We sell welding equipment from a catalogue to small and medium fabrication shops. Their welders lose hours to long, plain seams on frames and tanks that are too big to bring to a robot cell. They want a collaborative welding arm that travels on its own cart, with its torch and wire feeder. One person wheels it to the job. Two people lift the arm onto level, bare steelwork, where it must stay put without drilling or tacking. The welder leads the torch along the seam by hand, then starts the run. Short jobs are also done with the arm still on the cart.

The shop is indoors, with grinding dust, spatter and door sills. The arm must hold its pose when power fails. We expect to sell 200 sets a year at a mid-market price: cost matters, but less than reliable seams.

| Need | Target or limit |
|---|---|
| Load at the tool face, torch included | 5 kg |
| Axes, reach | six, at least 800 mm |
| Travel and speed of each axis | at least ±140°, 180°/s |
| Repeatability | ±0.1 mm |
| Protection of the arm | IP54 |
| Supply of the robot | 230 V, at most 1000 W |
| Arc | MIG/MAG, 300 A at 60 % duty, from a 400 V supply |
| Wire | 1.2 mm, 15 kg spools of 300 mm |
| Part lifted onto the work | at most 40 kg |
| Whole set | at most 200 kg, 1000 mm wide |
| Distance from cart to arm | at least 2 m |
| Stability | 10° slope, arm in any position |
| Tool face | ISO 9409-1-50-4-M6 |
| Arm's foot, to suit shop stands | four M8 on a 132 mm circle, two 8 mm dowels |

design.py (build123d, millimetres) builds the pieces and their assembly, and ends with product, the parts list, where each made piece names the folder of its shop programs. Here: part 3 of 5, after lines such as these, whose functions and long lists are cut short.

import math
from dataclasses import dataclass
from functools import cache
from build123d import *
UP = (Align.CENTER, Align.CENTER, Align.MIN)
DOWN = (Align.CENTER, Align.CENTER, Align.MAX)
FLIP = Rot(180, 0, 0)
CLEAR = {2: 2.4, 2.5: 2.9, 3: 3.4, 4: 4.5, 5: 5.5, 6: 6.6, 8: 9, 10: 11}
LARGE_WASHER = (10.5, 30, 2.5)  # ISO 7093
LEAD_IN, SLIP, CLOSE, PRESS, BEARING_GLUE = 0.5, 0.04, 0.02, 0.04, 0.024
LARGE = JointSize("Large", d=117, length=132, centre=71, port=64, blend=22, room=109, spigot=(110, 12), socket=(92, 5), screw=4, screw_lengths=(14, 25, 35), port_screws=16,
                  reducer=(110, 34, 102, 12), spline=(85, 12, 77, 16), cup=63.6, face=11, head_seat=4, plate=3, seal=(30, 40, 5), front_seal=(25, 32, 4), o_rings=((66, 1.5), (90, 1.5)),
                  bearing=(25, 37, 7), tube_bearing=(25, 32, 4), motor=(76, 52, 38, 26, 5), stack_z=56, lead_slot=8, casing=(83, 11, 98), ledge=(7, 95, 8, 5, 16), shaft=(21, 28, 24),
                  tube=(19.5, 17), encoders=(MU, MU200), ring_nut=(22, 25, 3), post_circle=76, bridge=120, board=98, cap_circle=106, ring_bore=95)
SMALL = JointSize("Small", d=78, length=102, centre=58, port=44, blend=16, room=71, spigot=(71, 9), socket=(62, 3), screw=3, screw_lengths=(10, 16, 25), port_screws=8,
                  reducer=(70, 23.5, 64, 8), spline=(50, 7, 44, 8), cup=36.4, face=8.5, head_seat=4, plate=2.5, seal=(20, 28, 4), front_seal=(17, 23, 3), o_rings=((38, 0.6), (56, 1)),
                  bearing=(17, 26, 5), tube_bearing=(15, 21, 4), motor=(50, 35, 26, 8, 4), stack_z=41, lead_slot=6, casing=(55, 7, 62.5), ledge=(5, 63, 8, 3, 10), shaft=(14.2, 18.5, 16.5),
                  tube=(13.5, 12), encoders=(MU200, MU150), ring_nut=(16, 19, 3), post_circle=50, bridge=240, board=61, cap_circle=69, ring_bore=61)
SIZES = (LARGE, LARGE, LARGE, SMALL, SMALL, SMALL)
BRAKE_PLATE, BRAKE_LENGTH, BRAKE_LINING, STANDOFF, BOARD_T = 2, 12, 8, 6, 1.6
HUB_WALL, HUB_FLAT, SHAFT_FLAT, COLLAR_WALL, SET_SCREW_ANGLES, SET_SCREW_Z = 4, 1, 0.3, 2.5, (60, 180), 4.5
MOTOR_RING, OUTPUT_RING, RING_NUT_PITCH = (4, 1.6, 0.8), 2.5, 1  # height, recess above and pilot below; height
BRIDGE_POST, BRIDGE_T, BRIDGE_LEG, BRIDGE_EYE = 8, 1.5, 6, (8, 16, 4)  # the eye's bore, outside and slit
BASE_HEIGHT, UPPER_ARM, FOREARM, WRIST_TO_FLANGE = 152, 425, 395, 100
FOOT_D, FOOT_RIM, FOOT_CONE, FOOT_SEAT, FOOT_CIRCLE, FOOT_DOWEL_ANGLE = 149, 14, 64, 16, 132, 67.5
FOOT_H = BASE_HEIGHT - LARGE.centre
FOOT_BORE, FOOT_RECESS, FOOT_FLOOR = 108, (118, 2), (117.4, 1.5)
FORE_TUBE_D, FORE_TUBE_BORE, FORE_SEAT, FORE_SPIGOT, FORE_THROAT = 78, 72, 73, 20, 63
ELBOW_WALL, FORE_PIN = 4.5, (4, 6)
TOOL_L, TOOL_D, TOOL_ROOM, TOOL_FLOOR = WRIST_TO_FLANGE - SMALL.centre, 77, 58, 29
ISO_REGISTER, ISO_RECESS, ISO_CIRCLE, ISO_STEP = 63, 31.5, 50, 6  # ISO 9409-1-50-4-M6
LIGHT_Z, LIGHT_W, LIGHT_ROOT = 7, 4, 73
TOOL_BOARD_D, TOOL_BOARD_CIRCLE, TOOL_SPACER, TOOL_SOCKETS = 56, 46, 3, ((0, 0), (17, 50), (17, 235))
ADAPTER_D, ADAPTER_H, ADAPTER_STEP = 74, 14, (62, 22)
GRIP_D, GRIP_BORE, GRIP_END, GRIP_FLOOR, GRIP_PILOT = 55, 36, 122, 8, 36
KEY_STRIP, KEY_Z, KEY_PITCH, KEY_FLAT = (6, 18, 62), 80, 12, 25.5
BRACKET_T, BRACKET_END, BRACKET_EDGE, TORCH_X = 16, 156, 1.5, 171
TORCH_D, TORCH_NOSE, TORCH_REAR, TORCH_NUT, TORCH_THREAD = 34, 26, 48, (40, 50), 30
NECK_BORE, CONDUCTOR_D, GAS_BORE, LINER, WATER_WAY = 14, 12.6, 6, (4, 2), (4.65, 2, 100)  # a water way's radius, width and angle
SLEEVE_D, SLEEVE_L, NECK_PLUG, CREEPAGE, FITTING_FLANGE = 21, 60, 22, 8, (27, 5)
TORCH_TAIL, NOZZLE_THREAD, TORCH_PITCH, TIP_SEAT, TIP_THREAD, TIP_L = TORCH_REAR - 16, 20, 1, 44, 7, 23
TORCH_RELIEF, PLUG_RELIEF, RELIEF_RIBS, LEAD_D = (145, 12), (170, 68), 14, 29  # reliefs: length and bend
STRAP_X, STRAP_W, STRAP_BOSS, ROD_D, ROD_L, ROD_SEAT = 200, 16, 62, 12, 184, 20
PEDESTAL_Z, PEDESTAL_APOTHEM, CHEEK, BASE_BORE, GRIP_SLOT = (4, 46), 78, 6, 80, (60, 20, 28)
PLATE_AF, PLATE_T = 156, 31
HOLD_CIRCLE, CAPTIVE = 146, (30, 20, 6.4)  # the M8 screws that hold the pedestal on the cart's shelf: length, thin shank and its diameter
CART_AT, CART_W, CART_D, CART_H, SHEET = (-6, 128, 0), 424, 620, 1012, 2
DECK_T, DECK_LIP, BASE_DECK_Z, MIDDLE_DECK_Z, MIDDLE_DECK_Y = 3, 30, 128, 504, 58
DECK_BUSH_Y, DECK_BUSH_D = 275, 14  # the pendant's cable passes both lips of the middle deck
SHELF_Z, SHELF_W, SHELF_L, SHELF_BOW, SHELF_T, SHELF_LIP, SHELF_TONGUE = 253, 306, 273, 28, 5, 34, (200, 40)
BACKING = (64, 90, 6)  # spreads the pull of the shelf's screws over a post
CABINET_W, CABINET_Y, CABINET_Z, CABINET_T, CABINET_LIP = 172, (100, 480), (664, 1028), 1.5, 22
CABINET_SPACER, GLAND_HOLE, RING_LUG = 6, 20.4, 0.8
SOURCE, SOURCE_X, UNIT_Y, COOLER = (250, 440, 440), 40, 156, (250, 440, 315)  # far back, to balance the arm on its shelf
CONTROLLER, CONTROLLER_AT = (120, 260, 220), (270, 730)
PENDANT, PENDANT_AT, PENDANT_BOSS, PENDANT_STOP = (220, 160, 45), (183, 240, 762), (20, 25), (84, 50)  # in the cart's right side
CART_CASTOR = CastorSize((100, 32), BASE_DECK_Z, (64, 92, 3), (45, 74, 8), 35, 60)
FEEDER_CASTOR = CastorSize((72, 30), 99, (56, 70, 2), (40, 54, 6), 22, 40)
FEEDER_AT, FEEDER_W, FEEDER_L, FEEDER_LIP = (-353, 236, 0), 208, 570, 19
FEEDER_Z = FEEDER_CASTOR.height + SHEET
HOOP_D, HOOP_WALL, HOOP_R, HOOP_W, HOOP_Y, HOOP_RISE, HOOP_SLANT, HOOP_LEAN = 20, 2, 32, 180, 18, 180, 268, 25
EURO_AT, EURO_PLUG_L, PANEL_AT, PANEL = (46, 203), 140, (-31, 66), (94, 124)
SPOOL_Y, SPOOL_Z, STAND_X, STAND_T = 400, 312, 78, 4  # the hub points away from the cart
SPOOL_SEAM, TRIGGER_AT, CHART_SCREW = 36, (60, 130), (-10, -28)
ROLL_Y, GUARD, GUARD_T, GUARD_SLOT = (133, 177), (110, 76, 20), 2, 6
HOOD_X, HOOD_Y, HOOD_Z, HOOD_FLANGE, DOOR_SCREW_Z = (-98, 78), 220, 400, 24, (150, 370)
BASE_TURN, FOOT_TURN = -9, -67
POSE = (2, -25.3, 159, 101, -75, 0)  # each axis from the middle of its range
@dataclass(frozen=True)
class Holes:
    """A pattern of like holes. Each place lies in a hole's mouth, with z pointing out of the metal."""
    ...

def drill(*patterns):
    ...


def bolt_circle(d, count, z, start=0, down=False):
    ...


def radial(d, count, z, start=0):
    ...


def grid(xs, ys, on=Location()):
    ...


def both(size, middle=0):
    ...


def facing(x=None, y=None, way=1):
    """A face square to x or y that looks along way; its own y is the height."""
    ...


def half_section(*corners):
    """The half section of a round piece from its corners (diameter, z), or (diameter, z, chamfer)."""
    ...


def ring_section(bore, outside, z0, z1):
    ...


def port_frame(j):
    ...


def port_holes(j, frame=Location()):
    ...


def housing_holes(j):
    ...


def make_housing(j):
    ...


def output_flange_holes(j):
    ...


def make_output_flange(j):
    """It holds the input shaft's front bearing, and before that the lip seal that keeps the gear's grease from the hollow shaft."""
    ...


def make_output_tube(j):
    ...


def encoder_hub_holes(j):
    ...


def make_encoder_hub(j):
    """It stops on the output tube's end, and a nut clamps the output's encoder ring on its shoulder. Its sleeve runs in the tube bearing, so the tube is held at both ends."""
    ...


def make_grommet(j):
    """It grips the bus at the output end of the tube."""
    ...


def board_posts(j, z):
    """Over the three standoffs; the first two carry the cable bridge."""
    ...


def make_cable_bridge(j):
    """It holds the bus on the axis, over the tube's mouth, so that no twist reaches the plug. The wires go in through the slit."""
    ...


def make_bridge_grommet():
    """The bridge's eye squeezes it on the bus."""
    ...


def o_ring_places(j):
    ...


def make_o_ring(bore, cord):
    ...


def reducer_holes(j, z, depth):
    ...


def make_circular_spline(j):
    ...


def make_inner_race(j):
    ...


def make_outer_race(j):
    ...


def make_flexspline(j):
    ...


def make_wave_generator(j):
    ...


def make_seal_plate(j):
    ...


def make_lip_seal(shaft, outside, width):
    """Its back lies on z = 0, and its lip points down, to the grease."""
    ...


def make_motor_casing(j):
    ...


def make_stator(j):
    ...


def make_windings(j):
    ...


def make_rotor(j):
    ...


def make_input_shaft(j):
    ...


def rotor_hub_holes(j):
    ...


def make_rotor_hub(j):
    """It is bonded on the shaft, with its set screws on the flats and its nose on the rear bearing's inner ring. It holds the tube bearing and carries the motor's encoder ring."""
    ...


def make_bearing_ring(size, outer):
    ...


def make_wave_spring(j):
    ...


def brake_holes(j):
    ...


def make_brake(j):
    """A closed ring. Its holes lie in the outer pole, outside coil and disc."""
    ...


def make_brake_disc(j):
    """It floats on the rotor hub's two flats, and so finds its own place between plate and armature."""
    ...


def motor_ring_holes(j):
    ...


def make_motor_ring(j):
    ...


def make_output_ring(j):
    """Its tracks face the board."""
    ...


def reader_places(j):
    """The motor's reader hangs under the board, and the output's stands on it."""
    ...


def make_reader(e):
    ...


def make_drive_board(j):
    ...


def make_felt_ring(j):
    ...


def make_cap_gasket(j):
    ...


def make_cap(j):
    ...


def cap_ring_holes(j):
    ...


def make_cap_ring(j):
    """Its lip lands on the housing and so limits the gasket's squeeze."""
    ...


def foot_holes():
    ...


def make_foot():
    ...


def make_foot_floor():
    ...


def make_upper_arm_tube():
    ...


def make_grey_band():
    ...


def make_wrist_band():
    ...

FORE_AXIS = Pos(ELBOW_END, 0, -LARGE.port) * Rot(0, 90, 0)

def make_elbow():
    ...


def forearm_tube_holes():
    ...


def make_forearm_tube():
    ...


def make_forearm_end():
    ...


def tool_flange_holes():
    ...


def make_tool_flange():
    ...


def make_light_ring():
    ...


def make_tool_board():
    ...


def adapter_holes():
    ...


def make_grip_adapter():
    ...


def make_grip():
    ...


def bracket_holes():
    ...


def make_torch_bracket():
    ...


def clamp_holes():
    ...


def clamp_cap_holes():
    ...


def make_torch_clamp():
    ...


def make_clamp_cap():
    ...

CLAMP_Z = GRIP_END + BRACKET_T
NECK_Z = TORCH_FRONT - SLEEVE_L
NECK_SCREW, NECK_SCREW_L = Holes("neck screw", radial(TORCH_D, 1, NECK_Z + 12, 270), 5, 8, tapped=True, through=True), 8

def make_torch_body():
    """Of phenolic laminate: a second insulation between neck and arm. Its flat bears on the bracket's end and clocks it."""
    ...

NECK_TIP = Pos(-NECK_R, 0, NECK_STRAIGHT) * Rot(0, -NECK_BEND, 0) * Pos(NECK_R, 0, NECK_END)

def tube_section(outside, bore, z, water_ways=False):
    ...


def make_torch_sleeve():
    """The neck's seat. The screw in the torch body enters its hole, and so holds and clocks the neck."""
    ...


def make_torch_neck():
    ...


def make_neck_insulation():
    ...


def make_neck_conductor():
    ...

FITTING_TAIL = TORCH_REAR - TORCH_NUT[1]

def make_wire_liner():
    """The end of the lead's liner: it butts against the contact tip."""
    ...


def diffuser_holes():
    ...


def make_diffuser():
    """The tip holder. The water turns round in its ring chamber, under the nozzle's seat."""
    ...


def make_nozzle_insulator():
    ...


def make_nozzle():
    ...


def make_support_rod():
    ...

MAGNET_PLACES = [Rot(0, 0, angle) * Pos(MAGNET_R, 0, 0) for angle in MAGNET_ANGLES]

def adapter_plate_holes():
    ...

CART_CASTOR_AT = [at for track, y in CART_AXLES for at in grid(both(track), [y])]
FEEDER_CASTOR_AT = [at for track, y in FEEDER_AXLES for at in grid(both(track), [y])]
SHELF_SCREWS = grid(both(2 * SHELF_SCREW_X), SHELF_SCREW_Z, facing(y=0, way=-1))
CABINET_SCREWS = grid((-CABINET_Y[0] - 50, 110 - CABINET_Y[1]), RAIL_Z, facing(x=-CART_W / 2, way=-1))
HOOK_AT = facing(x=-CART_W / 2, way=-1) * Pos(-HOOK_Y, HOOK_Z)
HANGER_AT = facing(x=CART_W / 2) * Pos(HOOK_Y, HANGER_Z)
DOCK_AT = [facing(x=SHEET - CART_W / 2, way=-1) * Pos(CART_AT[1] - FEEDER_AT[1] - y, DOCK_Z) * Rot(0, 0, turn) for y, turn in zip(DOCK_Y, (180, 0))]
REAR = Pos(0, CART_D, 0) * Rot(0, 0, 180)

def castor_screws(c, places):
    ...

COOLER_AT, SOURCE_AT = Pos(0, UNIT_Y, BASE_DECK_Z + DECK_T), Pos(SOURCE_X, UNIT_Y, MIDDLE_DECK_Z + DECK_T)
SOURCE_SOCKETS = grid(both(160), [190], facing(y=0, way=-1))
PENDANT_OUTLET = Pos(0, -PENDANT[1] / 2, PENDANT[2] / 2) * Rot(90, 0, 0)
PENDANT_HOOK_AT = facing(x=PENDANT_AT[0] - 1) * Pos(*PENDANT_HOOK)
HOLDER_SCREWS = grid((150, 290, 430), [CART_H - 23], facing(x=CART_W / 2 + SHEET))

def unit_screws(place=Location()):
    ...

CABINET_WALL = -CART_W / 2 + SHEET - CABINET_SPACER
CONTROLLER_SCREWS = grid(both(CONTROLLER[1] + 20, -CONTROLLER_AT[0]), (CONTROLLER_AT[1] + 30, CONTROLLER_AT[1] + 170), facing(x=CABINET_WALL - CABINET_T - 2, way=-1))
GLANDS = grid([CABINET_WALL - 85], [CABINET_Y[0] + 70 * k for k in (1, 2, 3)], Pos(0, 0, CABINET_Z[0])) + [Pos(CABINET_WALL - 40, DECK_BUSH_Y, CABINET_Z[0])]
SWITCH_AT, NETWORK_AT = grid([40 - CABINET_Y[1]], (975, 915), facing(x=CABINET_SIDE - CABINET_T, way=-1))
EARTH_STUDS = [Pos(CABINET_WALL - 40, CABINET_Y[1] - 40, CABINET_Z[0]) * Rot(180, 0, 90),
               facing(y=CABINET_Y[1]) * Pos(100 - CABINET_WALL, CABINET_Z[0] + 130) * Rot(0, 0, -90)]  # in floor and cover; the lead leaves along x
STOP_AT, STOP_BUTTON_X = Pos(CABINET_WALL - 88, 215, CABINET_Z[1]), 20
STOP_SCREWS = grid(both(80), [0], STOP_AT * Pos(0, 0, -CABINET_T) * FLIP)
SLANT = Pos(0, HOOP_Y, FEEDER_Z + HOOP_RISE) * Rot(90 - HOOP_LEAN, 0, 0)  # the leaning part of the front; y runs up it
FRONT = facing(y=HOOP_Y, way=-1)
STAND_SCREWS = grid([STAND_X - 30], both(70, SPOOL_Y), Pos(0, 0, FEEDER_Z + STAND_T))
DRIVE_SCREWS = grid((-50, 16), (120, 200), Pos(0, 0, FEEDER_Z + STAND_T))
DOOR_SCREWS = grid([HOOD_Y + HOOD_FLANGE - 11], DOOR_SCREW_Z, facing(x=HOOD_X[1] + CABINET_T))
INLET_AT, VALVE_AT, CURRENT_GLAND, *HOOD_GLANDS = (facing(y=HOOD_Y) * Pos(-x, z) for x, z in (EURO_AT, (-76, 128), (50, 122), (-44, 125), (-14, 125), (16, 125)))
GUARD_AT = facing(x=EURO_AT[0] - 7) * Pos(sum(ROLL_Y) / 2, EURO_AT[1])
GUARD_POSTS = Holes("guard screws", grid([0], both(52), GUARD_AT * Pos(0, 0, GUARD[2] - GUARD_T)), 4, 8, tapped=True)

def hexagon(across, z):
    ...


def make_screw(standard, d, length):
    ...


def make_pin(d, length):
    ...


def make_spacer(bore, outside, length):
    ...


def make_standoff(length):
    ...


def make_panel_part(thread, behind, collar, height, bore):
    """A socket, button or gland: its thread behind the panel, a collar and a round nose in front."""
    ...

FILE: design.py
@cache
def make_angled_plug(thread, nut, height, reach):
    with BuildPart() as plug:
        revolve(half_section((thread, 0), (nut, 0, LEAD_IN), (nut, 0.45 * height, LEAD_IN), (nut - 2, 0.45 * height), (nut - 2, height, 1), (0, height), (0, 0.3 * height), (thread, 0.3 * height)), Axis.Z)
        with Locations(Pos(0, 0, 0.72 * height) * Rot(0, 90, 0)):
            Cylinder(0.22 * height, reach, align=UP)
    return plug.part


@cache
def make_gland(bore=9):
    with BuildPart() as gland:
        extrude(hexagon(24, 0), amount=5)
        extrude(hexagon(24, 7), amount=11)
        revolve(half_section((0, -9), (20, -9), (20, 20), (14, 25), (0, 25)), Axis.Z)
        Hole(bore / 2)
    return gland.part


@cache
def make_lock_nut(thread, across, height=4):
    with BuildPart() as nut:
        extrude(hexagon(across, 0), amount=height)
        Hole(thread / 2)
    return nut.part


@cache
def make_key_strip():
    with BuildPart() as strip:
        Box(*KEY_STRIP, align=(Align.MIN, Align.CENTER, Align.CENTER))
        fillet(strip.edges().filter_by(Axis.X), 3)
    return strip.part


@cache
def make_keys():
    with BuildPart() as keys:
        with Locations(*[(KEY_STRIP[0], 0, 3 + KEY_PITCH * (k - 1.5)) for k in range(4)]):
            Box(10, 13, 9, align=(Align.MIN, Align.CENTER, Align.CENTER))
        chamfer(keys.edges().group_by(Axis.X)[-1], 1)
    return keys.part


@cache
def make_contact_tip():
    with BuildPart() as tip:
        revolve(half_section((1.3, 2 - TIP_THREAD), (2.6, -TIP_THREAD), (6, -TIP_THREAD, LEAD_IN), (6, 0), (8, 0), (8, 15), (5, TIP_L), (1.3, TIP_L)), Axis.Z)
    return tip.part


@cache
def make_lead_fitting():
    """The lead's keyed end. It plugs over the neck's conductor with a contact band and O-rings, and hands on current, gas and water."""
    (flange, thickness), floor, nose = FITTING_FLANGE, NECK_Z - NECK_PLUG, NECK_Z - CREEPAGE
    with BuildPart() as fitting:
        revolve(half_section((CONDUCTOR_D, FITTING_TAIL), (22, FITTING_TAIL), (22, TORCH_TAIL - thickness), (flange, TORCH_TAIL - thickness), (flange, TORCH_TAIL),
                             (15.8, TORCH_TAIL), (15.8, nose, LEAD_IN), (CONDUCTOR_D, nose, LEAD_IN)), Axis.Z)
        extrude(tube_section(CONDUCTOR_D, GAS_BORE, FITTING_TAIL, True), amount=floor - FITTING_TAIL)
    return fitting.part


@cache
def make_lead_nut():
    """Its shoulder clamps the fitting's flange on the torch body."""
    (d, length), shoulder = TORCH_NUT, TORCH_REAR - TORCH_TAIL + FITTING_FLANGE[1]
    with BuildPart() as nut:
        revolve(half_section((TORCH_THREAD, 1), (d, 1, 2), (d, 26), (d - 4, 32), (d - 4, length, 1), (TORCH_THREAD, length), (TORCH_THREAD, shoulder + 6),
                             (22.4, shoulder + 6), (22.4, shoulder), (TORCH_THREAD, shoulder)), Axis.Z)
        with Locations(*bolt_circle(d + 2, 10, 15)):
            Box(4, 4, 16, mode=Mode.SUBTRACT)
    return nut.part


def relief_frame(length, bend, share=1):
    radius = length / math.radians(bend)
    return Pos(radius, 0, 0) * Rot(0, share * bend, 0) * Pos(-radius, 0, 0)


@cache
def make_strain_relief(length, bend):
    with BuildPart() as relief:
        with BuildSketch():
            Circle(LEAD_D / 2 + 2)
            Circle(LEAD_D / 2 + 0.5, mode=Mode.SUBTRACT)
        revolve(axis=Axis((length / math.radians(bend), 0, 0), (0, 1, 0)), revolution_arc=bend)
        with BuildSketch(*[relief_frame(length, bend, (k + 0.4) / RELIEF_RIBS) for k in range(RELIEF_RIBS)]):
            Circle(LEAD_D / 2 + 4.5)
            Circle(LEAD_D / 2 + 1, mode=Mode.SUBTRACT)
        extrude(amount=5)
    return relief.part


@cache
def make_euro_socket():
    with BuildPart() as socket:  # Euro central connector, M33x2
        with BuildSketch():
            RectangleRounded(62, 62, 6)
        extrude(amount=4)
        revolve(half_section((0, -60), (16, -60), (16, -14), (33, -14), (33, 20), (0, 20)), Axis.Z)
        with Locations((0, 0, 20)):
            CounterBoreHole(2.5, 3.5, 2)
        with Locations(*[(way * 24, -way * 24, 0) for way in (1, -1)]):
            Hole(CLEAR[4] / 2)
    return socket.part


@cache
def make_guide_tube():
    """Leads the wire from the nip of the front rolls to the torch's liner."""
    tip = HOOP_Y - ROLL_Y[0] + 5
    with BuildPart() as tube:
        revolve(half_section((2, tip + 1), (2.6, tip), (3, tip), (5, tip + 6), (5, 18), (6.5, 18), (6.5, 20), (2, 20)), Axis.Z)
    return tube.part


TERMINAL, GAS_NIPPLE = Pos(0, -8, -46) * Rot(90, 0, 0), Pos(-8, 0, -28) * Rot(0, -90, 0)  # on the Euro socket's tail


@cache
def make_terminal_boot():
    """Stretched over the socket's tail, it covers all that is live between the front and the roll guard."""
    with BuildPart() as boot:
        revolve(half_section((0, -14), (22, -14), (22, -63, 2), (9, -63), (9, -81), (0, -81)), Axis.Z)
        with Locations(TERMINAL):
            Cylinder(9.5, 12)
            Hole(7.5, 7)
        with Locations(GAS_NIPPLE):
            Hole(5.5, 5)
        revolve(half_section((0, -14), (15.2, -14), (15.2, -60), (5, -60), (5, -81), (0, -81)), Axis.Z, mode=Mode.SUBTRACT)
    return boot.part


@cache
def make_euro_plug():
    with BuildPart() as plug:
        revolve(half_section((33, 0), (52, 0, 2), (52, 18, 2), (46, 18), (44, 110), (49, 110), (47, EURO_PLUG_L, 2), (30, EURO_PLUG_L),
                             (30, 60), (2, 60), (2, 15), (33, 15)), Axis.Z)
        for z in (116, 124):
            revolve(ring_section(46.5, 50, z, z + 1.5), Axis.Z, mode=Mode.SUBTRACT)
    return plug.part


ROD_SCREW = Holes("set screw", radial(2 * ROD_D, 1, STRAP_BOSS - ROD_SEAT / 2), 5, ROD_D / 2 + 1, tapped=True, through=True)


@cache
def make_forearm_strap():
    with BuildPart() as strap:
        Cylinder(FORE_TUBE_D / 2 + 2, STRAP_W, rotation=(0, 90, 0))
        Cylinder(ROD_D, STRAP_BOSS, align=UP)
        Box(STRAP_W + 4, 16, 62, align=DOWN)  # its lock
        Cylinder(FORE_TUBE_D / 2, 2 * STRAP_W, rotation=(0, 90, 0), mode=Mode.SUBTRACT)
        with Locations((0, 0, STRAP_BOSS)):
            Hole(ROD_D / 2 + 0.02, ROD_SEAT)
        drill(ROD_SCREW)
    return strap.part


@cache
def make_castor_plate(c):
    with BuildPart() as plate:
        with BuildSketch(Plane.XY.offset(c.height)):
            RectangleRounded(*c.plate[:2], 6)
            with GridLocations(*c.holes[:2], 2, 2):
                Circle(CLEAR[c.holes[2]] / 2, mode=Mode.SUBTRACT)
        extrude(amount=-c.plate[2])
        with Locations((0, 0, c.height)):
            Cylinder(c.race / 2, 9, align=DOWN)
    return plate.part


@cache
def make_castor_fork(c, swivels):
    r, top, trail = c.wheel[0] / 2, c.height - 9, -c.trail * swivels
    with BuildPart() as fork:
        with BuildSketch(Plane.YZ) as side:
            Polygon((trail - 13, r - 12), (trail + 11, r - 12), (0.4 * c.race, top), (-0.4 * c.race, top), align=None)
            fillet(side.vertices().group_by(Axis.Y)[0], 8)
        extrude(amount=c.wheel[1] / 2 + 4.5, both=True)
        with Locations((0, 0, top - 3)):
            Box(c.wheel[1] + 4, 4 * r, c.height, align=DOWN, mode=Mode.SUBTRACT)
            Cylinder(c.race / 2, 3, align=UP)
        with Locations((0, trail, r)):
            Cylinder(5, c.wheel[1] + 16, rotation=(0, 90, 0))
        if not swivels:
            add(make_castor_plate(c))
        with BuildSketch(facing(x=-c.wheel[1] / 2 - 4.5, way=-1) * Pos(-trail, r)):  # the brake's rocker pedal
            Polygon((-8, -10), (8, -10), (0.6 * r, 0.4 * r), (-0.6 * r, 0.4 * r), align=None)
        extrude(amount=2.5)
        with Locations(*grid([-c.wheel[1] / 2 - 5], both(0.9 * r, trail), Pos(0, 0, 1.4 * r))):
            Box(12, 0.3 * r, 2.5, align=(Align.MAX, Align.CENTER, Align.CENTER))
    return fork.part


@cache
def make_castor_wheel(c):
    d, half = c.wheel[0], c.wheel[1] / 2
    side = [(10.1, half + 1.8), (24, half + 1.8), (28, 4), (d - 28, 4), (d - 22, half), (d, half)]
    with BuildPart() as wheel:
        revolve(half_section(*[(a, -b) for a, b in side], *side[::-1]), Axis.Z)
        fillet(wheel.edges().filter_by(GeomType.CIRCLE).group_by(SortBy.RADIUS)[-1], 7)
    return wheel.part


@cache
def make_cased_unit(size, controls):
    """The welding source or its cooler: a case on two foot rails, with louvres in its front."""
    w, depth, h = size
    with BuildPart() as unit:
        with Locations((0, depth / 2, 0)):
            Box(w, depth, h - 22 * controls, align=UP)
            fillet(unit.edges().filter_by(Axis.Z), 14)
            Box(w + 44, depth - 200, 2, align=UP)
        with Locations(*unit_screws()):
            Hole(CLEAR[6] / 2, 3)
        with Locations(*[(0, 0, 24 + 15 * k) for k in range(8 if controls else 16)]):
            Box(w - 60, 12, 8, mode=Mode.SUBTRACT)
        if controls:
            with Locations((0, 0, h - 115)):
                Box(w - 50, 16, 140, mode=Mode.SUBTRACT)
            with Locations(*SOURCE_SOCKETS, *grid(both(110), [h - 150], facing(y=8, way=-1))):
                Cylinder(17, 14, align=UP)
    return unit.part


@cache
def make_source_gland():
    with BuildPart() as gland:
        extrude(hexagon(29, 0), amount=13)
        revolve(half_section((0, 0), (26, 0), (26, 17), (18, 22), (0, 22)), Axis.Z)
    return gland.part


@cache
def make_source_lid():
    with BuildPart() as lid:
        with Locations((0, SOURCE[1] / 2, SOURCE[2])):
            Box(*SOURCE[:2], 22, align=DOWN)
        fillet(lid.edges().filter_by(Axis.Z), 14)
        chamfer(lid.edges().group_by(Axis.Z)[-1], 5)
    return lid.part


CONTROLLER_PLACE = Pos(CABINET_WALL - CABINET_T, *CONTROLLER_AT)


@cache
def make_controller():
    with BuildPart() as box:
        Box(*CONTROLLER, align=(Align.MAX, Align.CENTER, Align.MIN))
        Box(2, CONTROLLER[1] + 40, CONTROLLER[2], align=(Align.MAX, Align.CENTER, Align.MIN))
        with Locations(*[CONTROLLER_PLACE.inverse() * at for at in CONTROLLER_SCREWS]):
            Hole(CLEAR[6] / 2, 3)
        with Locations(*[(-CONTROLLER[0], 20 * k, CONTROLLER[2] / 2) for k in range(-4, 5)]):
            Box(4, 8, 100, mode=Mode.SUBTRACT)
    return box.part


@cache
def make_stop_box():
    with BuildPart() as box:
        Box(102, 64, 14, align=UP)
        fillet(box.edges().filter_by(Axis.Z), 5)
        with BuildSketch(Plane.XY.offset(8)):  # the lid's seam
            Rectangle(102, 64)
            RectangleRounded(100, 62, 4, mode=Mode.SUBTRACT)
        extrude(amount=1, mode=Mode.SUBTRACT)
        with Locations((STOP_BUTTON_X, 0, 14)):
            Cylinder(25, 18, align=UP)
        with Locations(*[STOP_AT.inverse() * at for at in STOP_SCREWS]):
            Hole(3, 13)
    return box.part


@cache
def make_stop_button():
    with BuildPart() as button:
        revolve(half_section((0, 0), (24, 0), (24, 3), (42, 3, 1), (40, 17, 3), (0, 17)), Axis.Z)
    return button.part


@cache
def make_pendant():
    width, height, thickness = PENDANT
    with BuildPart() as pendant:
        with BuildSketch():
            RectangleRounded(width, height, 16)
        extrude(amount=thickness)
        fillet(pendant.edges().filter_by(Plane.XY), 5)
        with Locations((-22, 14, thickness)):
            Box(154, 90, 3, mode=Mode.SUBTRACT)  # touch screen
        with Locations(*grid((-72, -22, 28), [-54], Pos(0, 0, thickness))):
            Cylinder(8, 0.8, align=UP)  # reset, start and pause
        with Locations((-width / 2, 0, thickness / 2)):
            Box(8, 60, 16)  # enabling switch
        with Locations(PENDANT_OUTLET):
            Cylinder(PENDANT_BOSS[0] / 2, PENDANT_BOSS[1], align=UP)
    return pendant.part


@cache
def make_deck_bush():
    with BuildPart() as bush:
        revolve(half_section((8.4, -8), (DECK_BUSH_D + 0.1, -8, 1), (DECK_BUSH_D + 0.1, 0), (DECK_BUSH_D + 3, 0), (DECK_BUSH_D + 3, 5, 1), (8.4, 5)), Axis.Z)
    return bush.part


@cache
def make_mains_switch():
    with BuildPart() as switch:
        revolve(half_section((0, -24), (20, -24, LEAD_IN), (20, 0), (30, 0), (30, 5, 1), (0, 5)), Axis.Z)
        with BuildSketch():
            SlotOverall(26, 7, rotation=90)
        extrude(amount=18)
    return switch.part


@cache
def make_feeder_panel():
    with BuildPart() as panel:
        Box(*PANEL, 3, align=UP)
        Box(PANEL[0] - 24, PANEL[1] - 24, 24, align=DOWN)
        with Locations(*grid(both(PANEL[0] - 12), both(PANEL[1] - 12))):
            Hole(CLEAR[4] / 2)
        with Locations(*grid(both(44), [42], Pos(0, 0, 3))):
            Cylinder(4, 3, align=UP)  # wire inch and gas test
        with Locations((*CHART_SCREW, 3)):
            Cone(3.5, 2.5, 2.5, align=UP)
    return panel.part


@cache
def make_panel_knobs():
    with BuildPart() as knobs:
        with Locations(*grid(both(44), [20], Pos(0, 0, 3))):
            Cone(11, 9, 16, align=UP)
        chamfer(knobs.edges().group_by(Axis.Z)[-1], 1.5)
    return knobs.part


@cache
def make_panel_chart():
    with BuildPart() as chart:
        with Locations((0, -28, 3)):
            Box(PANEL[0] - 2, 44, 0.6, align=UP)
        with Locations(CHART_SCREW):
            Hole(3.5)
    return chart.part


@cache
def make_wire_drive():
    x, z = EURO_AT
    with BuildPart() as drive:
        with Locations((-15, 160, FEEDER_Z)):
            Box(90, 100, STAND_T, align=UP)
        with Locations((x - 12, 155, FEEDER_Z)):
            Box(10, 110, 150, align=UP)
        with Locations(*grid(ROLL_Y, both(32, z), facing(x=x - 7))):
            Cylinder(15, 13, align=UP)  # the four rolls
        with Locations(*grid([x - 12], both(70, 155), Pos(0, 0, FEEDER_Z + 150))):
            Cylinder(9, 40, align=UP)  # pressure adjusters
        with Locations(facing(x=x - 17, way=-1) * Pos(-160, z - 10)):
            Cylinder(31, 90, align=UP)  # gearmotor
        with Locations(*GUARD_POSTS.at):
            Cylinder(4, GUARD[2] - GUARD_T, align=DOWN)
        drill(GUARD_POSTS)
        with Locations(*DRIVE_SCREWS):
            Hole(CLEAR[6] / 2, 5)
    return drive.part


@cache
def make_roll_guard():
    """Two thumb screws hold it. Its slots are open toward the drive, so it lifts off over the guide tube and the threaded wire."""
    length, width, height = GUARD
    with BuildPart() as guard:
        with Locations(GUARD_AT):
            Box(length, width, height, align=UP)
            Box(length - 2 * GUARD_T, width - 2 * GUARD_T, height - GUARD_T, align=UP, mode=Mode.SUBTRACT)
        with BuildSketch(INLET_AT):
            with Locations((height / 2, 0)):
                SlotCenterToCenter(height, GUARD_SLOT)
        extrude(amount=-HOOD_Y, mode=Mode.SUBTRACT)
        with Locations(*[at * FLIP for at in GUARD_POSTS.at]):
            Hole(CLEAR[4] / 2, 2 * GUARD_T)
    return guard.part


@cache
def make_gas_valve():
    with BuildPart() as valve:
        with Locations((0, 0, -CABINET_T)):
            Box(30, 46, 34, align=DOWN)
            Cylinder(6, 20, align=UP)
        Hole(2.5, 20)
    return valve.part


@cache
def make_spool_axle():
    with BuildPart() as axle:
        revolve(half_section((10, 0), (60, 0), (60, 3), (80, 3), (80, 6), (22, 6), (22, 100), (0, 100), (0, 20), (10, 20)), Axis.Z)
    return axle.part


@cache
def make_spool_hub():
    with BuildPart() as hub:
        revolve(half_section((22.2, 6), (90, 6), (90, 10), (50.3, 10), (50.3, 102), (50, 104), (50, 122, 1), (0, 122), (0, 102), (22.2, 102)), Axis.Z)
    return hub.part


@cache
def make_hub_nut():
    with BuildPart() as nut:
        revolve(half_section((50, 110), (84, 110), (84, 120, 1), (50, 120)), Axis.Z)
        with Locations(*bolt_circle(90, 8, 120)):
            Hole(7)
    return nut.part


@cache
def make_wire_spool():
    with BuildPart() as spool:  # EN ISO 544 S300
        revolve(half_section((50.5, 10), (300, 10), (300, 15), (270, 15), (270, 105), (300, 105), (300, 110), (200, 110), (196, 70), (70, 70), (66, 110), (50.5, 110)), Axis.Z)
    return spool.part


@cache
def make_spool_cover(lid):
    seam = SPOOL_SEAM
    with BuildPart() as cover:
        if lid:
            revolve(half_section((324, seam), (336, seam), (336, seam + 8), (330, seam + 8), (326, 128, 14), (0, 128), (0, 125), (320, 125, 13)), Axis.Z)
            with BuildSketch(Plane.YZ):  # its latch, which hooks over the cover
                Polygon((165, seam - 20), (169, seam - 18), (175, seam + 4), (169, seam + 26), (165, seam + 28), align=None)
            extrude(amount=15, both=True)
        else:
            revolve(half_section((60, 0), (326, 0, 14), (330, seam), (324, seam), (320, 3, 13), (60, 3)), Axis.Z)
        with Locations((120, EURO_AT[1] - SPOOL_Z, seam + 4)):
            Box(60, 50, 44, mode=Mode.SUBTRACT)  # way out for the wire
    return cover.part


MAINS_PLUG, CEE_PLUG, WORK_CLAMP_W = (37, 53, 34), (72, 150), 30


@cache
def make_mains_plug():
    d, length, flats = MAINS_PLUG
    with BuildPart() as plug:  # CEE 7/7
        revolve(half_section((0, 0), (13, 0), (16, 14), (d, 26), (d, length, 1), (0, length)), Axis.Z)
        Box(flats, 2 * d, length, align=UP, mode=Mode.INTERSECT)
        with Locations(*grid([0], both(19), Pos(0, 0, length))):
            Cylinder(2.4, 19, align=UP)
    return plug.part


@cache
def make_cee_plug():
    d, length = CEE_PLUG
    with BuildPart() as plug:  # IEC 60309, 32 A, 3P+E
        revolve(half_section((0, 0), (36, 0, 3), (40, 24), (60, 40), (d, 60), (d, length - 46, 2), (57, length - 46), (57, length), (51, length), (51, length - 46), (0, length - 46)), Axis.Z)
        with Locations(*bolt_circle(25, 4, length - 46)):
            Cylinder(3, 44, align=UP)
    return plug.part


@cache
def make_work_clamp():
    """It lies on its side; the cable enters one handle at the origin."""
    with BuildPart() as clamp:
        with BuildSketch():
            Polygon((-10, 0), (10, 0), (30, 85), (50, 0), (70, 0), (48, 110), (52, 135), (34, 180), (26, 180), (8, 135), (12, 110), align=None)
            with Locations((30, 143)):
                SlotOverall(40, 14, rotation=90, mode=Mode.SUBTRACT)
        extrude(amount=WORK_CLAMP_W / 2, both=True)
    return clamp.part


@cache
def make_hose_end():
    with BuildPart() as regulator:
        revolve(half_section((0, 0), (14, 0), (14, -10), (40, -12), (58, -26), (58, -58), (40, -70), (0, -70)), Axis.Z)
        fillet(regulator.edges().filter_by(GeomType.CIRCLE).group_by(SortBy.RADIUS)[-1], 14)
        with Locations(Pos(0, 0, -48) * Rot(0, 90, 0)):
            Cylinder(9, 48, align=UP)
    return regulator.part


# Where things stand. OUT: a joint's output side; HOUSE: its housing side.

CART, FEEDER = Pos(CART_AT), Pos(FEEDER_AT)
BASE = Pos(0, 0, SHELF_Z) * Rot(0, 0, BASE_TURN)
PLATE = BASE * Pos(0, 0, PEDESTAL_Z[1])

MAGNETS = [BASE * at for at in MAGNET_PLACES]
FOOT = Pos(0, 0, SHELF_Z + PEDESTAL_Z[1] + PLATE_T) * Rot(0, 0, FOOT_TURN)
OUT, HOUSE = [None] * 6, [None] * 6
OUT[0] = FOOT * Pos(0, 0, FOOT_H)
HOUSE[0] = OUT[0] * Rot(0, 0, POSE[0] - 90 - FOOT_TURN)
OUT[1] = HOUSE[0] * port_frame(LARGE)
HOUSE[1] = OUT[1] * Rot(0, 0, 180 + POSE[1])
HOUSE[2] = HOUSE[1] * Pos(UPPER_ARM, 0, 0) * Rot(0, 0, 180)
OUT[2] = HOUSE[2] * Rot(0, 0, 180 + POSE[2])
HOUSE[3] = OUT[2] * Pos(FOREARM, 0, SMALL.centre - LARGE.port) * Rot(0, 180, 0)
OUT[3] = HOUSE[3] * Rot(0, 0, 180 + POSE[3])
HOUSE[4] = OUT[3] * port_frame(SMALL).inverse()
OUT[4] = HOUSE[4] * Rot(0, 0, 180 + POSE[4])
HOUSE[5] = OUT[4] * port_frame(SMALL).inverse()
OUT[5] = HOUSE[5] * Rot(0, 0, POSE[5])
PORT = [at * port_frame(j) for at, j in zip(HOUSE, SIZES)]
BIG, BIG_OUT, WRIST, WRIST_OUT = HOUSE[:3], OUT[:3], HOUSE[3:], OUT[3:]
FORE = OUT[2] * FORE_AXIS
TOOL = OUT[5] * Pos(0, 0, -TOOL_L) * Rot(0, 180, 0)
TORCH = TOOL * Pos(TORCH_X, 0, 0)
NECK = TORCH * Pos(0, 0, NECK_Z)
HEAD = NECK * NECK_TIP
LEAD_NUT = TORCH * Pos(0, 0, TORCH_REAR) * Rot(0, 180, 0)
STRAP = OUT[2] * Pos(STRAP_X, 0, -LARGE.port) * Rot(90, 0, 0)
CLIP = STRAP * Pos(0, 0, STRAP_BOSS + ROD_L - 6)
KEYS = TOOL * Pos(KEY_FLAT, 0, KEY_Z)
FOOT_SOCKET, DRAG_BUTTON, TOOL_SOCKET = FOOT * foot_holes()[2].seats[0], OUT[5] * tool_flange_holes()[3].seats[0], OUT[5] * tool_flange_holes()[4].seats[0]
FOOT_PLUG, TOOL_PLUG = FOOT_SOCKET * Pos(0, 0, 4) * Rot(0, 0, 90), TOOL_SOCKET * Pos(0, 0, 3.5) * Rot(0, 0, 40)
EURO = FEEDER * FRONT * Pos(*EURO_AT)
RELIEFS = LEAD_NUT * Pos(0, 0, TORCH_NUT[1]), EURO * Pos(0, 0, 5 + EURO_PLUG_L) * Rot(0, 0, -95)
PANEL_PLACE = FEEDER * SLANT * Pos(*PANEL_AT)
HOSE_END = Pos(-436, 180, 652)
MAINS_END = CART * Pos(-140, 108, MIDDLE_DECK_Z + DECK_T + MAINS_PLUG[2] / 2) * Rot(0, 90, 0)
CEE_END, WORK_END = Pos(280, 860, CEE_PLUG[0] / 2) * Rot(-90, 0, 0), Pos(110, 880, WORK_CLAMP_W / 2) * Rot(0, 0, 90)  # on the floor behind the cart
CASTORS = [(CART_CASTOR, CART * at, k > 1) for k, at in enumerate(CART_CASTOR_AT)] + [(FEEDER_CASTOR, FEEDER * at, True) for at in FEEDER_CASTOR_AT]
WHEELS = [at * Pos(0, -c.trail * swivels, c.wheel[0] / 2) * Rot(0, 90, 0) for c, at, swivels in CASTORS]

# Through bolts: where the head bears, and the thickness that is clamped
CART_CASTOR_BOLTS = [(CART * at, CART_CASTOR.plate[2] + DECK_T) for at in castor_screws(CART_CASTOR, CART_CASTOR_AT)]
FEEDER_CASTOR_BOLTS = [(FEEDER * at, FEEDER_CASTOR.plate[2] + SHEET) for at in castor_screws(FEEDER_CASTOR, FEEDER_CASTOR_AT)]
SHELF_BOLTS = [(CART * at * Pos(0, 0, DECK_T), DECK_T + SHEET + BACKING[2]) for at in SHELF_SCREWS]
PEDESTAL_BOLTS = [(BASE * at, SHELF_T) for at in bolt_circle(HOLD_CIRCLE, 3, -SHELF_T, 90, down=True)]
UNIT_BOLTS = [(CART * at, 2 + DECK_T) for at in unit_screws(COOLER_AT) + unit_screws(SOURCE_AT)] + [(CART * at, 2 + CABINET_T) for at in CONTROLLER_SCREWS]
CABINET_BOLTS = [(CART * at * Pos(0, 0, CABINET_SPACER - SHEET + CABINET_T), CABINET_T + CABINET_SPACER + DECK_T) for at in CABINET_SCREWS]
EARTH_BOLTS = [(CART * at, CABINET_T) for at in EARTH_STUDS]
GLAND_SEATS = [(CART * at * FLIP, CABINET_T) for at in GLANDS] + [(FEEDER * at, CABINET_T) for at in (*HOOD_GLANDS, CURRENT_GLAND)] + [(CART * at, CABINET_T) for at in (SWITCH_AT, NETWORK_AT)]
HOLDER_BOLTS = [(CART * at, 2 * SHEET) for at in HOLDER_SCREWS]
FEEDER_BOLTS = [(FEEDER * at, STAND_T + SHEET) for at in DRIVE_SCREWS + STAND_SCREWS]
DOOR_BOLTS = [(FEEDER * at, 2 * CABINET_T) for at in DOOR_SCREWS]
DOCK_BOLTS = [(CART * at * Pos(0, 0, LARGE_WASHER[2]), LARGE_WASHER[2] + DECK_T) for at in DOCK_AT]
REAR_HOOKS = [CART * REAR * at for at in (HANGER_AT, HOOK_AT)] + [CART * PENDANT_HOOK_AT]  # left, right, and the pendant's
HOOK_ENDS = [(at, SHEET) for at in (CART * HOOK_AT, CART * HANGER_AT, *REAR_HOOKS)]
ROD_ENDS = [(at * Pos(0, 0, LARGE_WASHER[2]), grip + 2 * LARGE_WASHER[2]) for at, grip in HOOK_ENDS]


def behind(bolts):
    return [at * Pos(0, 0, -grip) * FLIP for at, grip in bolts]


def xyz(frame, x=0, y=0, z=0):
    return [round(v, 3) for v in (frame * Pos(x, y, z)).position]


def way(frame, x=0, y=0, z=1):
    return [round(v, 6) for v in (frame * Pos(x, y, z)).position - frame.position]


def around(frame, r, angle, z):
    return xyz(frame * Rot(0, 0, angle), r, 0, z)


def copies(piece, count, first=0):
    return [f"{piece}-{first + k + 1}" for k in range(count)]


def in_joint(k, piece, count=1):
    """The copies in joint k; a piece whose name begins with a capital is the same in both sizes."""
    return copies(piece, count, k * count) if piece[0].isupper() else copies(f"{SIZES[k].name} {piece}", count, k % 3 * count)


def port_screws(j, port):
    return copies(f"{j.name} port screw", j.port_screws, port * j.port_screws)


def one(k, piece):
    return in_joint(k, piece)[0]


def threads(*patterns):
    return [{"male": False, "d": h.d, "pitch": h.pitch, "from": xyz(seat), "to": xyz(at, z=-h.depth)} for h in patterns if h.tapped for at, seat in zip(h.at, h.seats)]


def thread(d, pitch, z0, z1, male=True):
    return [{"male": male, "d": d, "pitch": pitch, "from": [0, 0, z0], "to": [0, 0, z1]}]


def made(name, material, finish, listed=(), **words):
    return {name: {"folder": name.lower().replace(" ", "_"), "material": material, "finish": finish, **({"threads": listed} if listed else {}), **words}}


def bought(name, what, material, finish, grams, listed=(), **words):
    return {name: {"bought": what, "material": material, "finish": finish, "grams": grams, **({"threads": listed} if listed else {}), **words}}


def put(names, frame=Location(), travel=40, x=0, y=0, z=1):
    return {"put": [names] if isinstance(names, str) else names, "from": way(frame, x, y, z), "travel": travel}


def led_in(names, *moves):
    return {"put": [names] if isinstance(names, str) else names, "path": [list(move) for move in moves]}


def put_each(names, places, travel=25):
    return [put(name, at, travel) for name, at in zip(names, places)]


def group(name, first, *steps):
    return {"group": name, "steps": [{"put": [first] if isinstance(first, str) else first}, *steps]}


if __name__ == "__main__":
    assembly = Compound(children=[
        *[at * make_housing(LARGE) for at in BIG],  # Large housing
        *[at * make_motor_casing(LARGE) for at in BIG],  # Large motor casing
        *[at * make_seal_plate(LARGE) for at in BIG],  # Large seal plate
        *[at * Pos(0, 0, LARGE.reducer_end) * make_lip_seal(*LARGE.seal) for at in BIG],  # Large lip seal
        *[at * Pos(0, 0, LARGE.front_seal_z) * FLIP * make_lip_seal(*LARGE.front_seal) for at in BIG_OUT],  # Large front lip seal
        *[at * o_ring_places(LARGE)[0] * make_o_ring(*LARGE.o_rings[0]) for at in BIG_OUT],  # Large front O ring
        *[at * o_ring_places(LARGE)[1] * make_o_ring(*LARGE.o_rings[1]) for at in BIG],  # Large rear O ring
        *[at * make_outer_race(LARGE) for at in BIG],  # Large outer race
        *[at * make_flexspline(LARGE) for at in BIG],  # Large flexspline
        *[at * make_stator(LARGE) for at in BIG],  # Large stator
        *[at * make_windings(LARGE) for at in BIG],  # Large windings
        *[at * make_brake(LARGE) for at in BIG],  # Large brake
        *[at * make_input_shaft(LARGE) for at in BIG],  # Large input shaft
        *[at * make_rotor(LARGE) for at in BIG],  # Large rotor
        *[at * make_wave_generator(LARGE) for at in BIG],  # Large wave generator
        *[at * make_rotor_hub(LARGE) for at in BIG],  # Large rotor hub
        *[at * make_brake_disc(LARGE) for at in BIG],  # Large brake disc
        *[at * make_motor_ring(LARGE) for at in BIG],  # Large motor encoder ring
        *[at * make_output_flange(LARGE) for at in BIG_OUT],  # Large output flange
        *[at * make_output_tube(LARGE) for at in BIG_OUT],  # Large output tube
        *[at * make_encoder_hub(LARGE) for at in BIG_OUT],  # Large encoder hub
        *[at * Pos(0, 0, LARGE.output_ring_z + OUTPUT_RING) * make_lock_nut(*LARGE.ring_nut) for at in BIG_OUT],  # Large ring nut
        *[at * make_grommet(LARGE) for at in BIG_OUT],  # Large grommet
        *[at * make_circular_spline(LARGE) for at in BIG_OUT],  # Large circular spline
        *[at * make_inner_race(LARGE) for at in BIG_OUT],  # Large inner race
        *[at * make_output_ring(LARGE) for at in BIG_OUT],  # Large output encoder ring
        *[at * make_felt_ring(LARGE) for at in BIG_OUT],  # Large felt ring
        *[at * Pos(0, 0, z) * make_bearing_ring(LARGE.bearing, False) for at in BIG for z in (LARGE.front_bearing_z, LARGE.rear_bearing_z)],  # Large bearing inner ring
        *[at * Pos(0, 0, z) * make_bearing_ring(LARGE.bearing, True) for at in BIG for z in (LARGE.front_bearing_z, LARGE.rear_bearing_z)],  # Large bearing outer ring
        *[at * Pos(0, 0, LARGE.hub_top - LARGE.tube_bearing[2]) * make_bearing_ring(LARGE.tube_bearing, False) for at in BIG],  # Large tube bearing inner ring
        *[at * Pos(0, 0, LARGE.hub_top - LARGE.tube_bearing[2]) * make_bearing_ring(LARGE.tube_bearing, True) for at in BIG],  # Large tube bearing outer ring
        *[at * Pos(0, 0, LARGE.rear_bearing_z + LARGE.bearing[2]) * make_wave_spring(LARGE) for at in BIG],  # Large wave spring
        *[at * Pos(0, 0, LARGE.board_z) * make_drive_board(LARGE) for at in BIG],  # Large drive board
        *[at * reader_places(LARGE)[0] * make_reader(LARGE.encoders[0]) for at in BIG],  # Large motor encoder reader
        *[at * reader_places(LARGE)[1] * make_reader(LARGE.encoders[1]) for at in BIG],  # Large output encoder reader
        *[at * Pos(0, 0, LARGE.bridge_z) * make_cable_bridge(LARGE) for at in BIG],  # Large cable bridge
        *[at * Pos(0, 0, LARGE.length) * make_cap_gasket(LARGE) for at in BIG],  # Large cap gasket
        *[at * Pos(0, 0, LARGE.length) * make_cap(LARGE) for at in BIG],  # Large cap
        *[at * Pos(0, 0, LARGE.length) * make_cap_ring(LARGE) for at in BIG],  # Large cap ring
        *[on * make_screw("ISO10642", LARGE.screw, LARGE.screw_lengths[0]) for at in BIG_OUT + PORT[1:3] for on in port_holes(LARGE, at).at],  # Large port screw
        *[at * on * make_screw("ISO4762", LARGE.screw, LARGE.screw_lengths[1]) for at in BIG_OUT for on in output_flange_holes(LARGE)[0].seats],  # Large output screw
        *[at * on * make_screw("ISO4762", LARGE.screw, LARGE.screw_lengths[2]) for at in BIG for on in reducer_holes(LARGE, LARGE.face + LARGE.spline[1], 0).at],  # Large reducer screw
        *[at * on * make_screw("ISO4762", *LARGE.ledge[3:]) for at in BIG for on in housing_holes(LARGE)[1].seats],  # Large drive screw
        *[at * make_housing(SMALL) for at in WRIST],  # Small housing
        *[at * make_motor_casing(SMALL) for at in WRIST],  # Small motor casing
        *[at * make_seal_plate(SMALL) for at in WRIST],  # Small seal plate
        *[at * Pos(0, 0, SMALL.reducer_end) * make_lip_seal(*SMALL.seal) for at in WRIST],  # Small lip seal
        *[at * Pos(0, 0, SMALL.front_seal_z) * FLIP * make_lip_seal(*SMALL.front_seal) for at in WRIST_OUT],  # Small front lip seal
        *[at * o_ring_places(SMALL)[0] * make_o_ring(*SMALL.o_rings[0]) for at in WRIST_OUT],  # Small front O ring
        *[at * o_ring_places(SMALL)[1] * make_o_ring(*SMALL.o_rings[1]) for at in WRIST],  # Small rear O ring
        *[at * make_outer_race(SMALL) for at in WRIST],  # Small outer race
        *[at * make_flexspline(SMALL) for at in WRIST],  # Small flexspline
        *[at * make_stator(SMALL) for at in WRIST],  # Small stator
        *[at * make_windings(SMALL) for at in WRIST],  # Small windings
        *[at * make_brake(SMALL) for at in WRIST],  # Small brake
        *[at * make_input_shaft(SMALL) for at in WRIST],  # Small input shaft
        *[at * make_rotor(SMALL) for at in WRIST],  # Small rotor
        *[at * make_wave_generator(SMALL) for at in WRIST],  # Small wave generator
        *[at * make_rotor_hub(SMALL) for at in WRIST],  # Small rotor hub
        *[at * make_brake_disc(SMALL) for at in WRIST],  # Small brake disc
        *[at * make_motor_ring(SMALL) for at in WRIST],  # Small motor encoder ring
        *[at * make_output_flange(SMALL) for at in WRIST_OUT],  # Small output flange
        *[at * make_output_tube(SMALL) for at in WRIST_OUT],  # Small output tube
        *[at * make_encoder_hub(SMALL) for at in WRIST_OUT],  # Small encoder hub
        *[at * Pos(0, 0, SMALL.output_ring_z + OUTPUT_RING) * make_lock_nut(*SMALL.ring_nut) for at in WRIST_OUT],  # Small ring nut
        *[at * make_grommet(SMALL) for at in WRIST_OUT],  # Small grommet
        *[at * make_circular_spline(SMALL) for at in WRIST_OUT],  # Small circular spline
        *[at * make_inner_race(SMALL) for at in WRIST_OUT],  # Small inner race
        *[at * make_output_ring(SMALL) for at in WRIST_OUT],  # Small output encoder ring
        *[at * make_felt_ring(SMALL) for at in WRIST_OUT],  # Small felt ring
        *[at * Pos(0, 0, z) * make_bearing_ring(SMALL.bearing, False) for at in WRIST for z in (SMALL.front_bearing_z, SMALL.rear_bearing_z)],  # Small bearing inner ring
        *[at * Pos(0, 0, z) * make_bearing_ring(SMALL.bearing, True) for at in WRIST for z in (SMALL.front_bearing_z, SMALL.rear_bearing_z)],  # Small bearing outer ring
        *[at * Pos(0, 0, SMALL.hub_top - SMALL.tube_bearing[2]) * make_bearing_ring(SMALL.tube_bearing, False) for at in WRIST],  # Small tube bearing inner ring
        *[at * Pos(0, 0, SMALL.hub_top - SMALL.tube_bearing[2]) * make_bearing_ring(SMALL.tube_bearing, True) for at in WRIST],  # Small tube bearing outer ring
        *[at * Pos(0, 0, SMALL.rear_bearing_z + SMALL.bearing[2]) * make_wave_spring(SMALL) for at in WRIST],  # Small wave spring
        *[at * Pos(0, 0, SMALL.board_z) * make_drive_board(SMALL) for at in WRIST],  # Small drive board
        *[at * reader_places(SMALL)[0] * make_reader(SMALL.encoders[0]) for at in WRIST],  # Small motor encoder reader
        *[at * reader_places(SMALL)[1] * make_reader(SMALL.encoders[1]) for at in WRIST],  # Small output encoder reader
        *[at * Pos(0, 0, SMALL.bridge_z) * make_cable_bridge(SMALL) for at in WRIST],  # Small cable bridge
        *[at * Pos(0, 0, SMALL.length) * make_cap_gasket(SMALL) for at in WRIST],  # Small cap gasket
        *[at * Pos(0, 0, SMALL.length) * make_cap(SMALL) for at in WRIST],  # Small cap
        *[at * Pos(0, 0, SMALL.length) * make_cap_ring(SMALL) for at in WRIST],  # Small cap ring
        *[on * make_screw("ISO10642", SMALL.screw, SMALL.screw_lengths[0]) for at in WRIST_OUT + PORT[3:4] for on in port_holes(SMALL, at).at],  # Small port screw
        *[at * on * make_screw("ISO4762", SMALL.screw, SMALL.screw_lengths[1]) for at in WRIST_OUT for on in output_flange_holes(SMALL)[0].seats],  # Small output screw
        *[at * on * make_screw("ISO4762", SMALL.screw, SMALL.screw_lengths[2]) for at in WRIST for on in reducer_holes(SMALL, SMALL.face + SMALL.spline[1], 0).at],  # Small reducer screw
        *[at * on * make_screw("ISO4762", *SMALL.ledge[3:]) for at in WRIST for on in housing_holes(SMALL)[1].seats],  # Small drive screw
        *[at * on * Pos(0, 0, 6 - (j.hub - j.shaft[2] + CLOSE) / 2 - SHAFT_FLAT) * make_screw("ISO4026", 3, 6) for at, j in zip(HOUSE, SIZES) for on in rotor_hub_holes(j)[1].at],  # Rotor hub screw
        *[at * on * make_screw("ISO10642", 2, 6) for at, j in zip(HOUSE, SIZES) for on in motor_ring_holes(j).at],  # Ring screw
        *[at * on * make_screw("ISO4026", 2.5, COLLAR_WALL) for at, j in zip(OUT, SIZES) for on in encoder_hub_holes(j).at],  # Encoder hub screw
        *[at * on * make_screw("ISO4762", 2.5, 16) for at, j in zip(HOUSE, SIZES) for on in brake_holes(j)[0].at],  # Brake screw
        *[at * on * make_standoff(STANDOFF) for at, j in zip(HOUSE, SIZES) for on in brake_holes(j)[1].at],  # Standoff
        *[at * on * make_standoff(BRIDGE_POST) for at, j in zip(HOUSE, SIZES) for on in board_posts(j, j.board_z + BOARD_T)[:2]],  # Bridge standoff
        *[at * board_posts(j, j.board_z + BOARD_T)[2] * make_screw("ISO4762", 2.5, 6) for at, j in zip(HOUSE, SIZES)],  # Board screw
        *[at * on * make_screw("ISO4762", 2.5, 6) for at, j in zip(HOUSE, SIZES) for on in board_posts(j, j.bridge_z + BRIDGE_T)[:2]],  # Bridge screw
        *[at * Pos(0, 0, j.bridge_z) * make_bridge_grommet() for at, j in zip(HOUSE, SIZES)],  # Bridge grommet
        *[at * Pos(0, 0, j.length) * on * make_screw("ISO10642", 2.5, 10) for at, j in zip(HOUSE, SIZES) for on in cap_ring_holes(j).at],  # Cap screw
        FOOT * make_foot(),  # Foot-1
        FOOT * Pos(0, 0, FOOT_RECESS[1] - FOOT_FLOOR[1]) * make_foot_floor(),  # Foot floor-1
        *[FOOT * at * make_screw("ISO4762", 8, 30) for at in bolt_circle(FOOT_CIRCLE, 4, FOOT_SEAT, 45)],  # Foot bolt
        *[PLATE * at * Pos(0, 0, -12) * make_pin(8, 20) for at in adapter_plate_holes()[2].at],  # Foot dowel
        FOOT_SOCKET * make_panel_part(20, 14, 26, 15, (15, 9)),  # Foot socket-1
        FOOT_PLUG * make_angled_plug(20, 27, 44, 36),  # Arm cable plug-1
        PORT[1] * make_upper_arm_tube(),  # Upper arm tube-1
        *[at * make_grey_band() for at in PORT[1:3]],  # Grey band
        OUT[2] * make_elbow(),  # Elbow-1
        FORE * make_forearm_tube(),  # Forearm tube-1
        PORT[3] * make_forearm_end(),  # Forearm end-1
        *[FORE * hole.at[0] * FLIP * make_pin(*FORE_PIN) for hole in forearm_tube_holes()],  # Forearm pin
        PORT[3] * make_wrist_band(),  # Wrist band-1
        OUT[5] * make_tool_flange(),  # Tool flange-1
        OUT[5] * Pos(0, 0, -LIGHT_Z - LIGHT_W) * make_light_ring(),  # Light ring-1
        OUT[5] * Pos(0, 0, TOOL_SPACER - TOOL_FLOOR) * make_tool_board(),  # Tool board-1
        *[OUT[5] * at * make_spacer(2.7, 5, TOOL_SPACER) for at in tool_flange_holes()[2].at],  # Tool board spacer
        *[OUT[5] * at * Pos(0, 0, TOOL_SPACER + BOARD_T) * make_screw("ISO4762", 2.5, 10) for at in tool_flange_holes()[2].at],  # Tool board screw
        DRAG_BUTTON * make_panel_part(12, 8, 15, 3.5, (9, 0.5)),  # Drag button-1
        TOOL_SOCKET * make_panel_part(8, 8, 12, 9, (5.5, 5)),  # Tool socket-1
        TOOL_PLUG * make_angled_plug(8, 11, 20, 14),  # Key plug-1
        TOOL * make_grip_adapter(),  # Grip adapter-1
        TOOL * Pos(ISO_CIRCLE / 2, 0, -5) * make_pin(6, 12),  # Tool dowel-1
        *[TOOL * at * make_screw("ISO4762", 6, 12) for at in adapter_holes()[0].seats],  # Tool screw
        TOOL * make_grip(),  # Grip-1
        *[TOOL * at * make_screw("ISO4762", 5, 20) for at in bolt_circle(22, 4, ADAPTER_H + GRIP_FLOOR)],  # Grip screw
        KEYS * make_key_strip(),  # Key strip-1
        KEYS * make_keys(),  # Keys-1
        TOOL * Pos(0, 0, GRIP_END) * make_torch_bracket(),  # Torch bracket-1
        *[TOOL * Pos(0, 0, GRIP_END) * at * make_screw("ISO4762", 5, 20) for at in bracket_holes()[0].seats],  # Grip screw
        TOOL * Pos(0, 0, CLAMP_Z) * make_torch_clamp(),  # Torch clamp-1
        *[TOOL * Pos(0, 0, CLAMP_Z) * at * make_screw("ISO4762", 6, 30) for at in clamp_holes()[0].seats],  # Clamp screw
        TOOL * Pos(0, 0, CLAMP_Z) * make_clamp_cap(),  # Clamp cap-1
        *[TOOL * Pos(0, 0, CLAMP_Z) * at * make_screw("ISO4762", 3, 30) for at in clamp_cap_holes().seats],  # Pinch screw
        TORCH * make_torch_body(),  # Torch body-1
        TORCH * NECK_SCREW.at[0] * make_screw("ISO4026", NECK_SCREW.d, NECK_SCREW_L),  # Neck screw-1
        NECK * make_torch_sleeve(),  # Torch sleeve-1
        NECK * make_torch_neck(),  # Torch neck-1
        NECK * make_neck_insulation(),  # Neck insulation-1
        NECK * make_neck_conductor(),  # Neck conductor-1
        NECK * make_wire_liner(),  # Wire liner-1
        HEAD * make_diffuser(),  # Diffuser-1
        HEAD * diffuser_holes()[1].at[0] * make_contact_tip(),  # Contact tip-1
        HEAD * make_nozzle_insulator(),  # Nozzle insulator-1
        HEAD * Pos(0, 0, 10) * make_nozzle(),  # Nozzle-1
        TORCH * make_lead_fitting(),  # Lead fitting-1
        LEAD_NUT * make_lead_nut(),  # Lead nut-1
        RELIEFS[0] * make_strain_relief(*TORCH_RELIEF),  # Torch relief-1
        RELIEFS[1] * make_strain_relief(*PLUG_RELIEF),  # Plug relief-1
        EURO * Pos(0, 0, 5) * make_euro_plug(),  # Euro plug-1
        STRAP * make_forearm_strap(),  # Forearm strap-1
        STRAP * Pos(0, 0, STRAP_BOSS) * make_support_rod(),  # Support rod-1
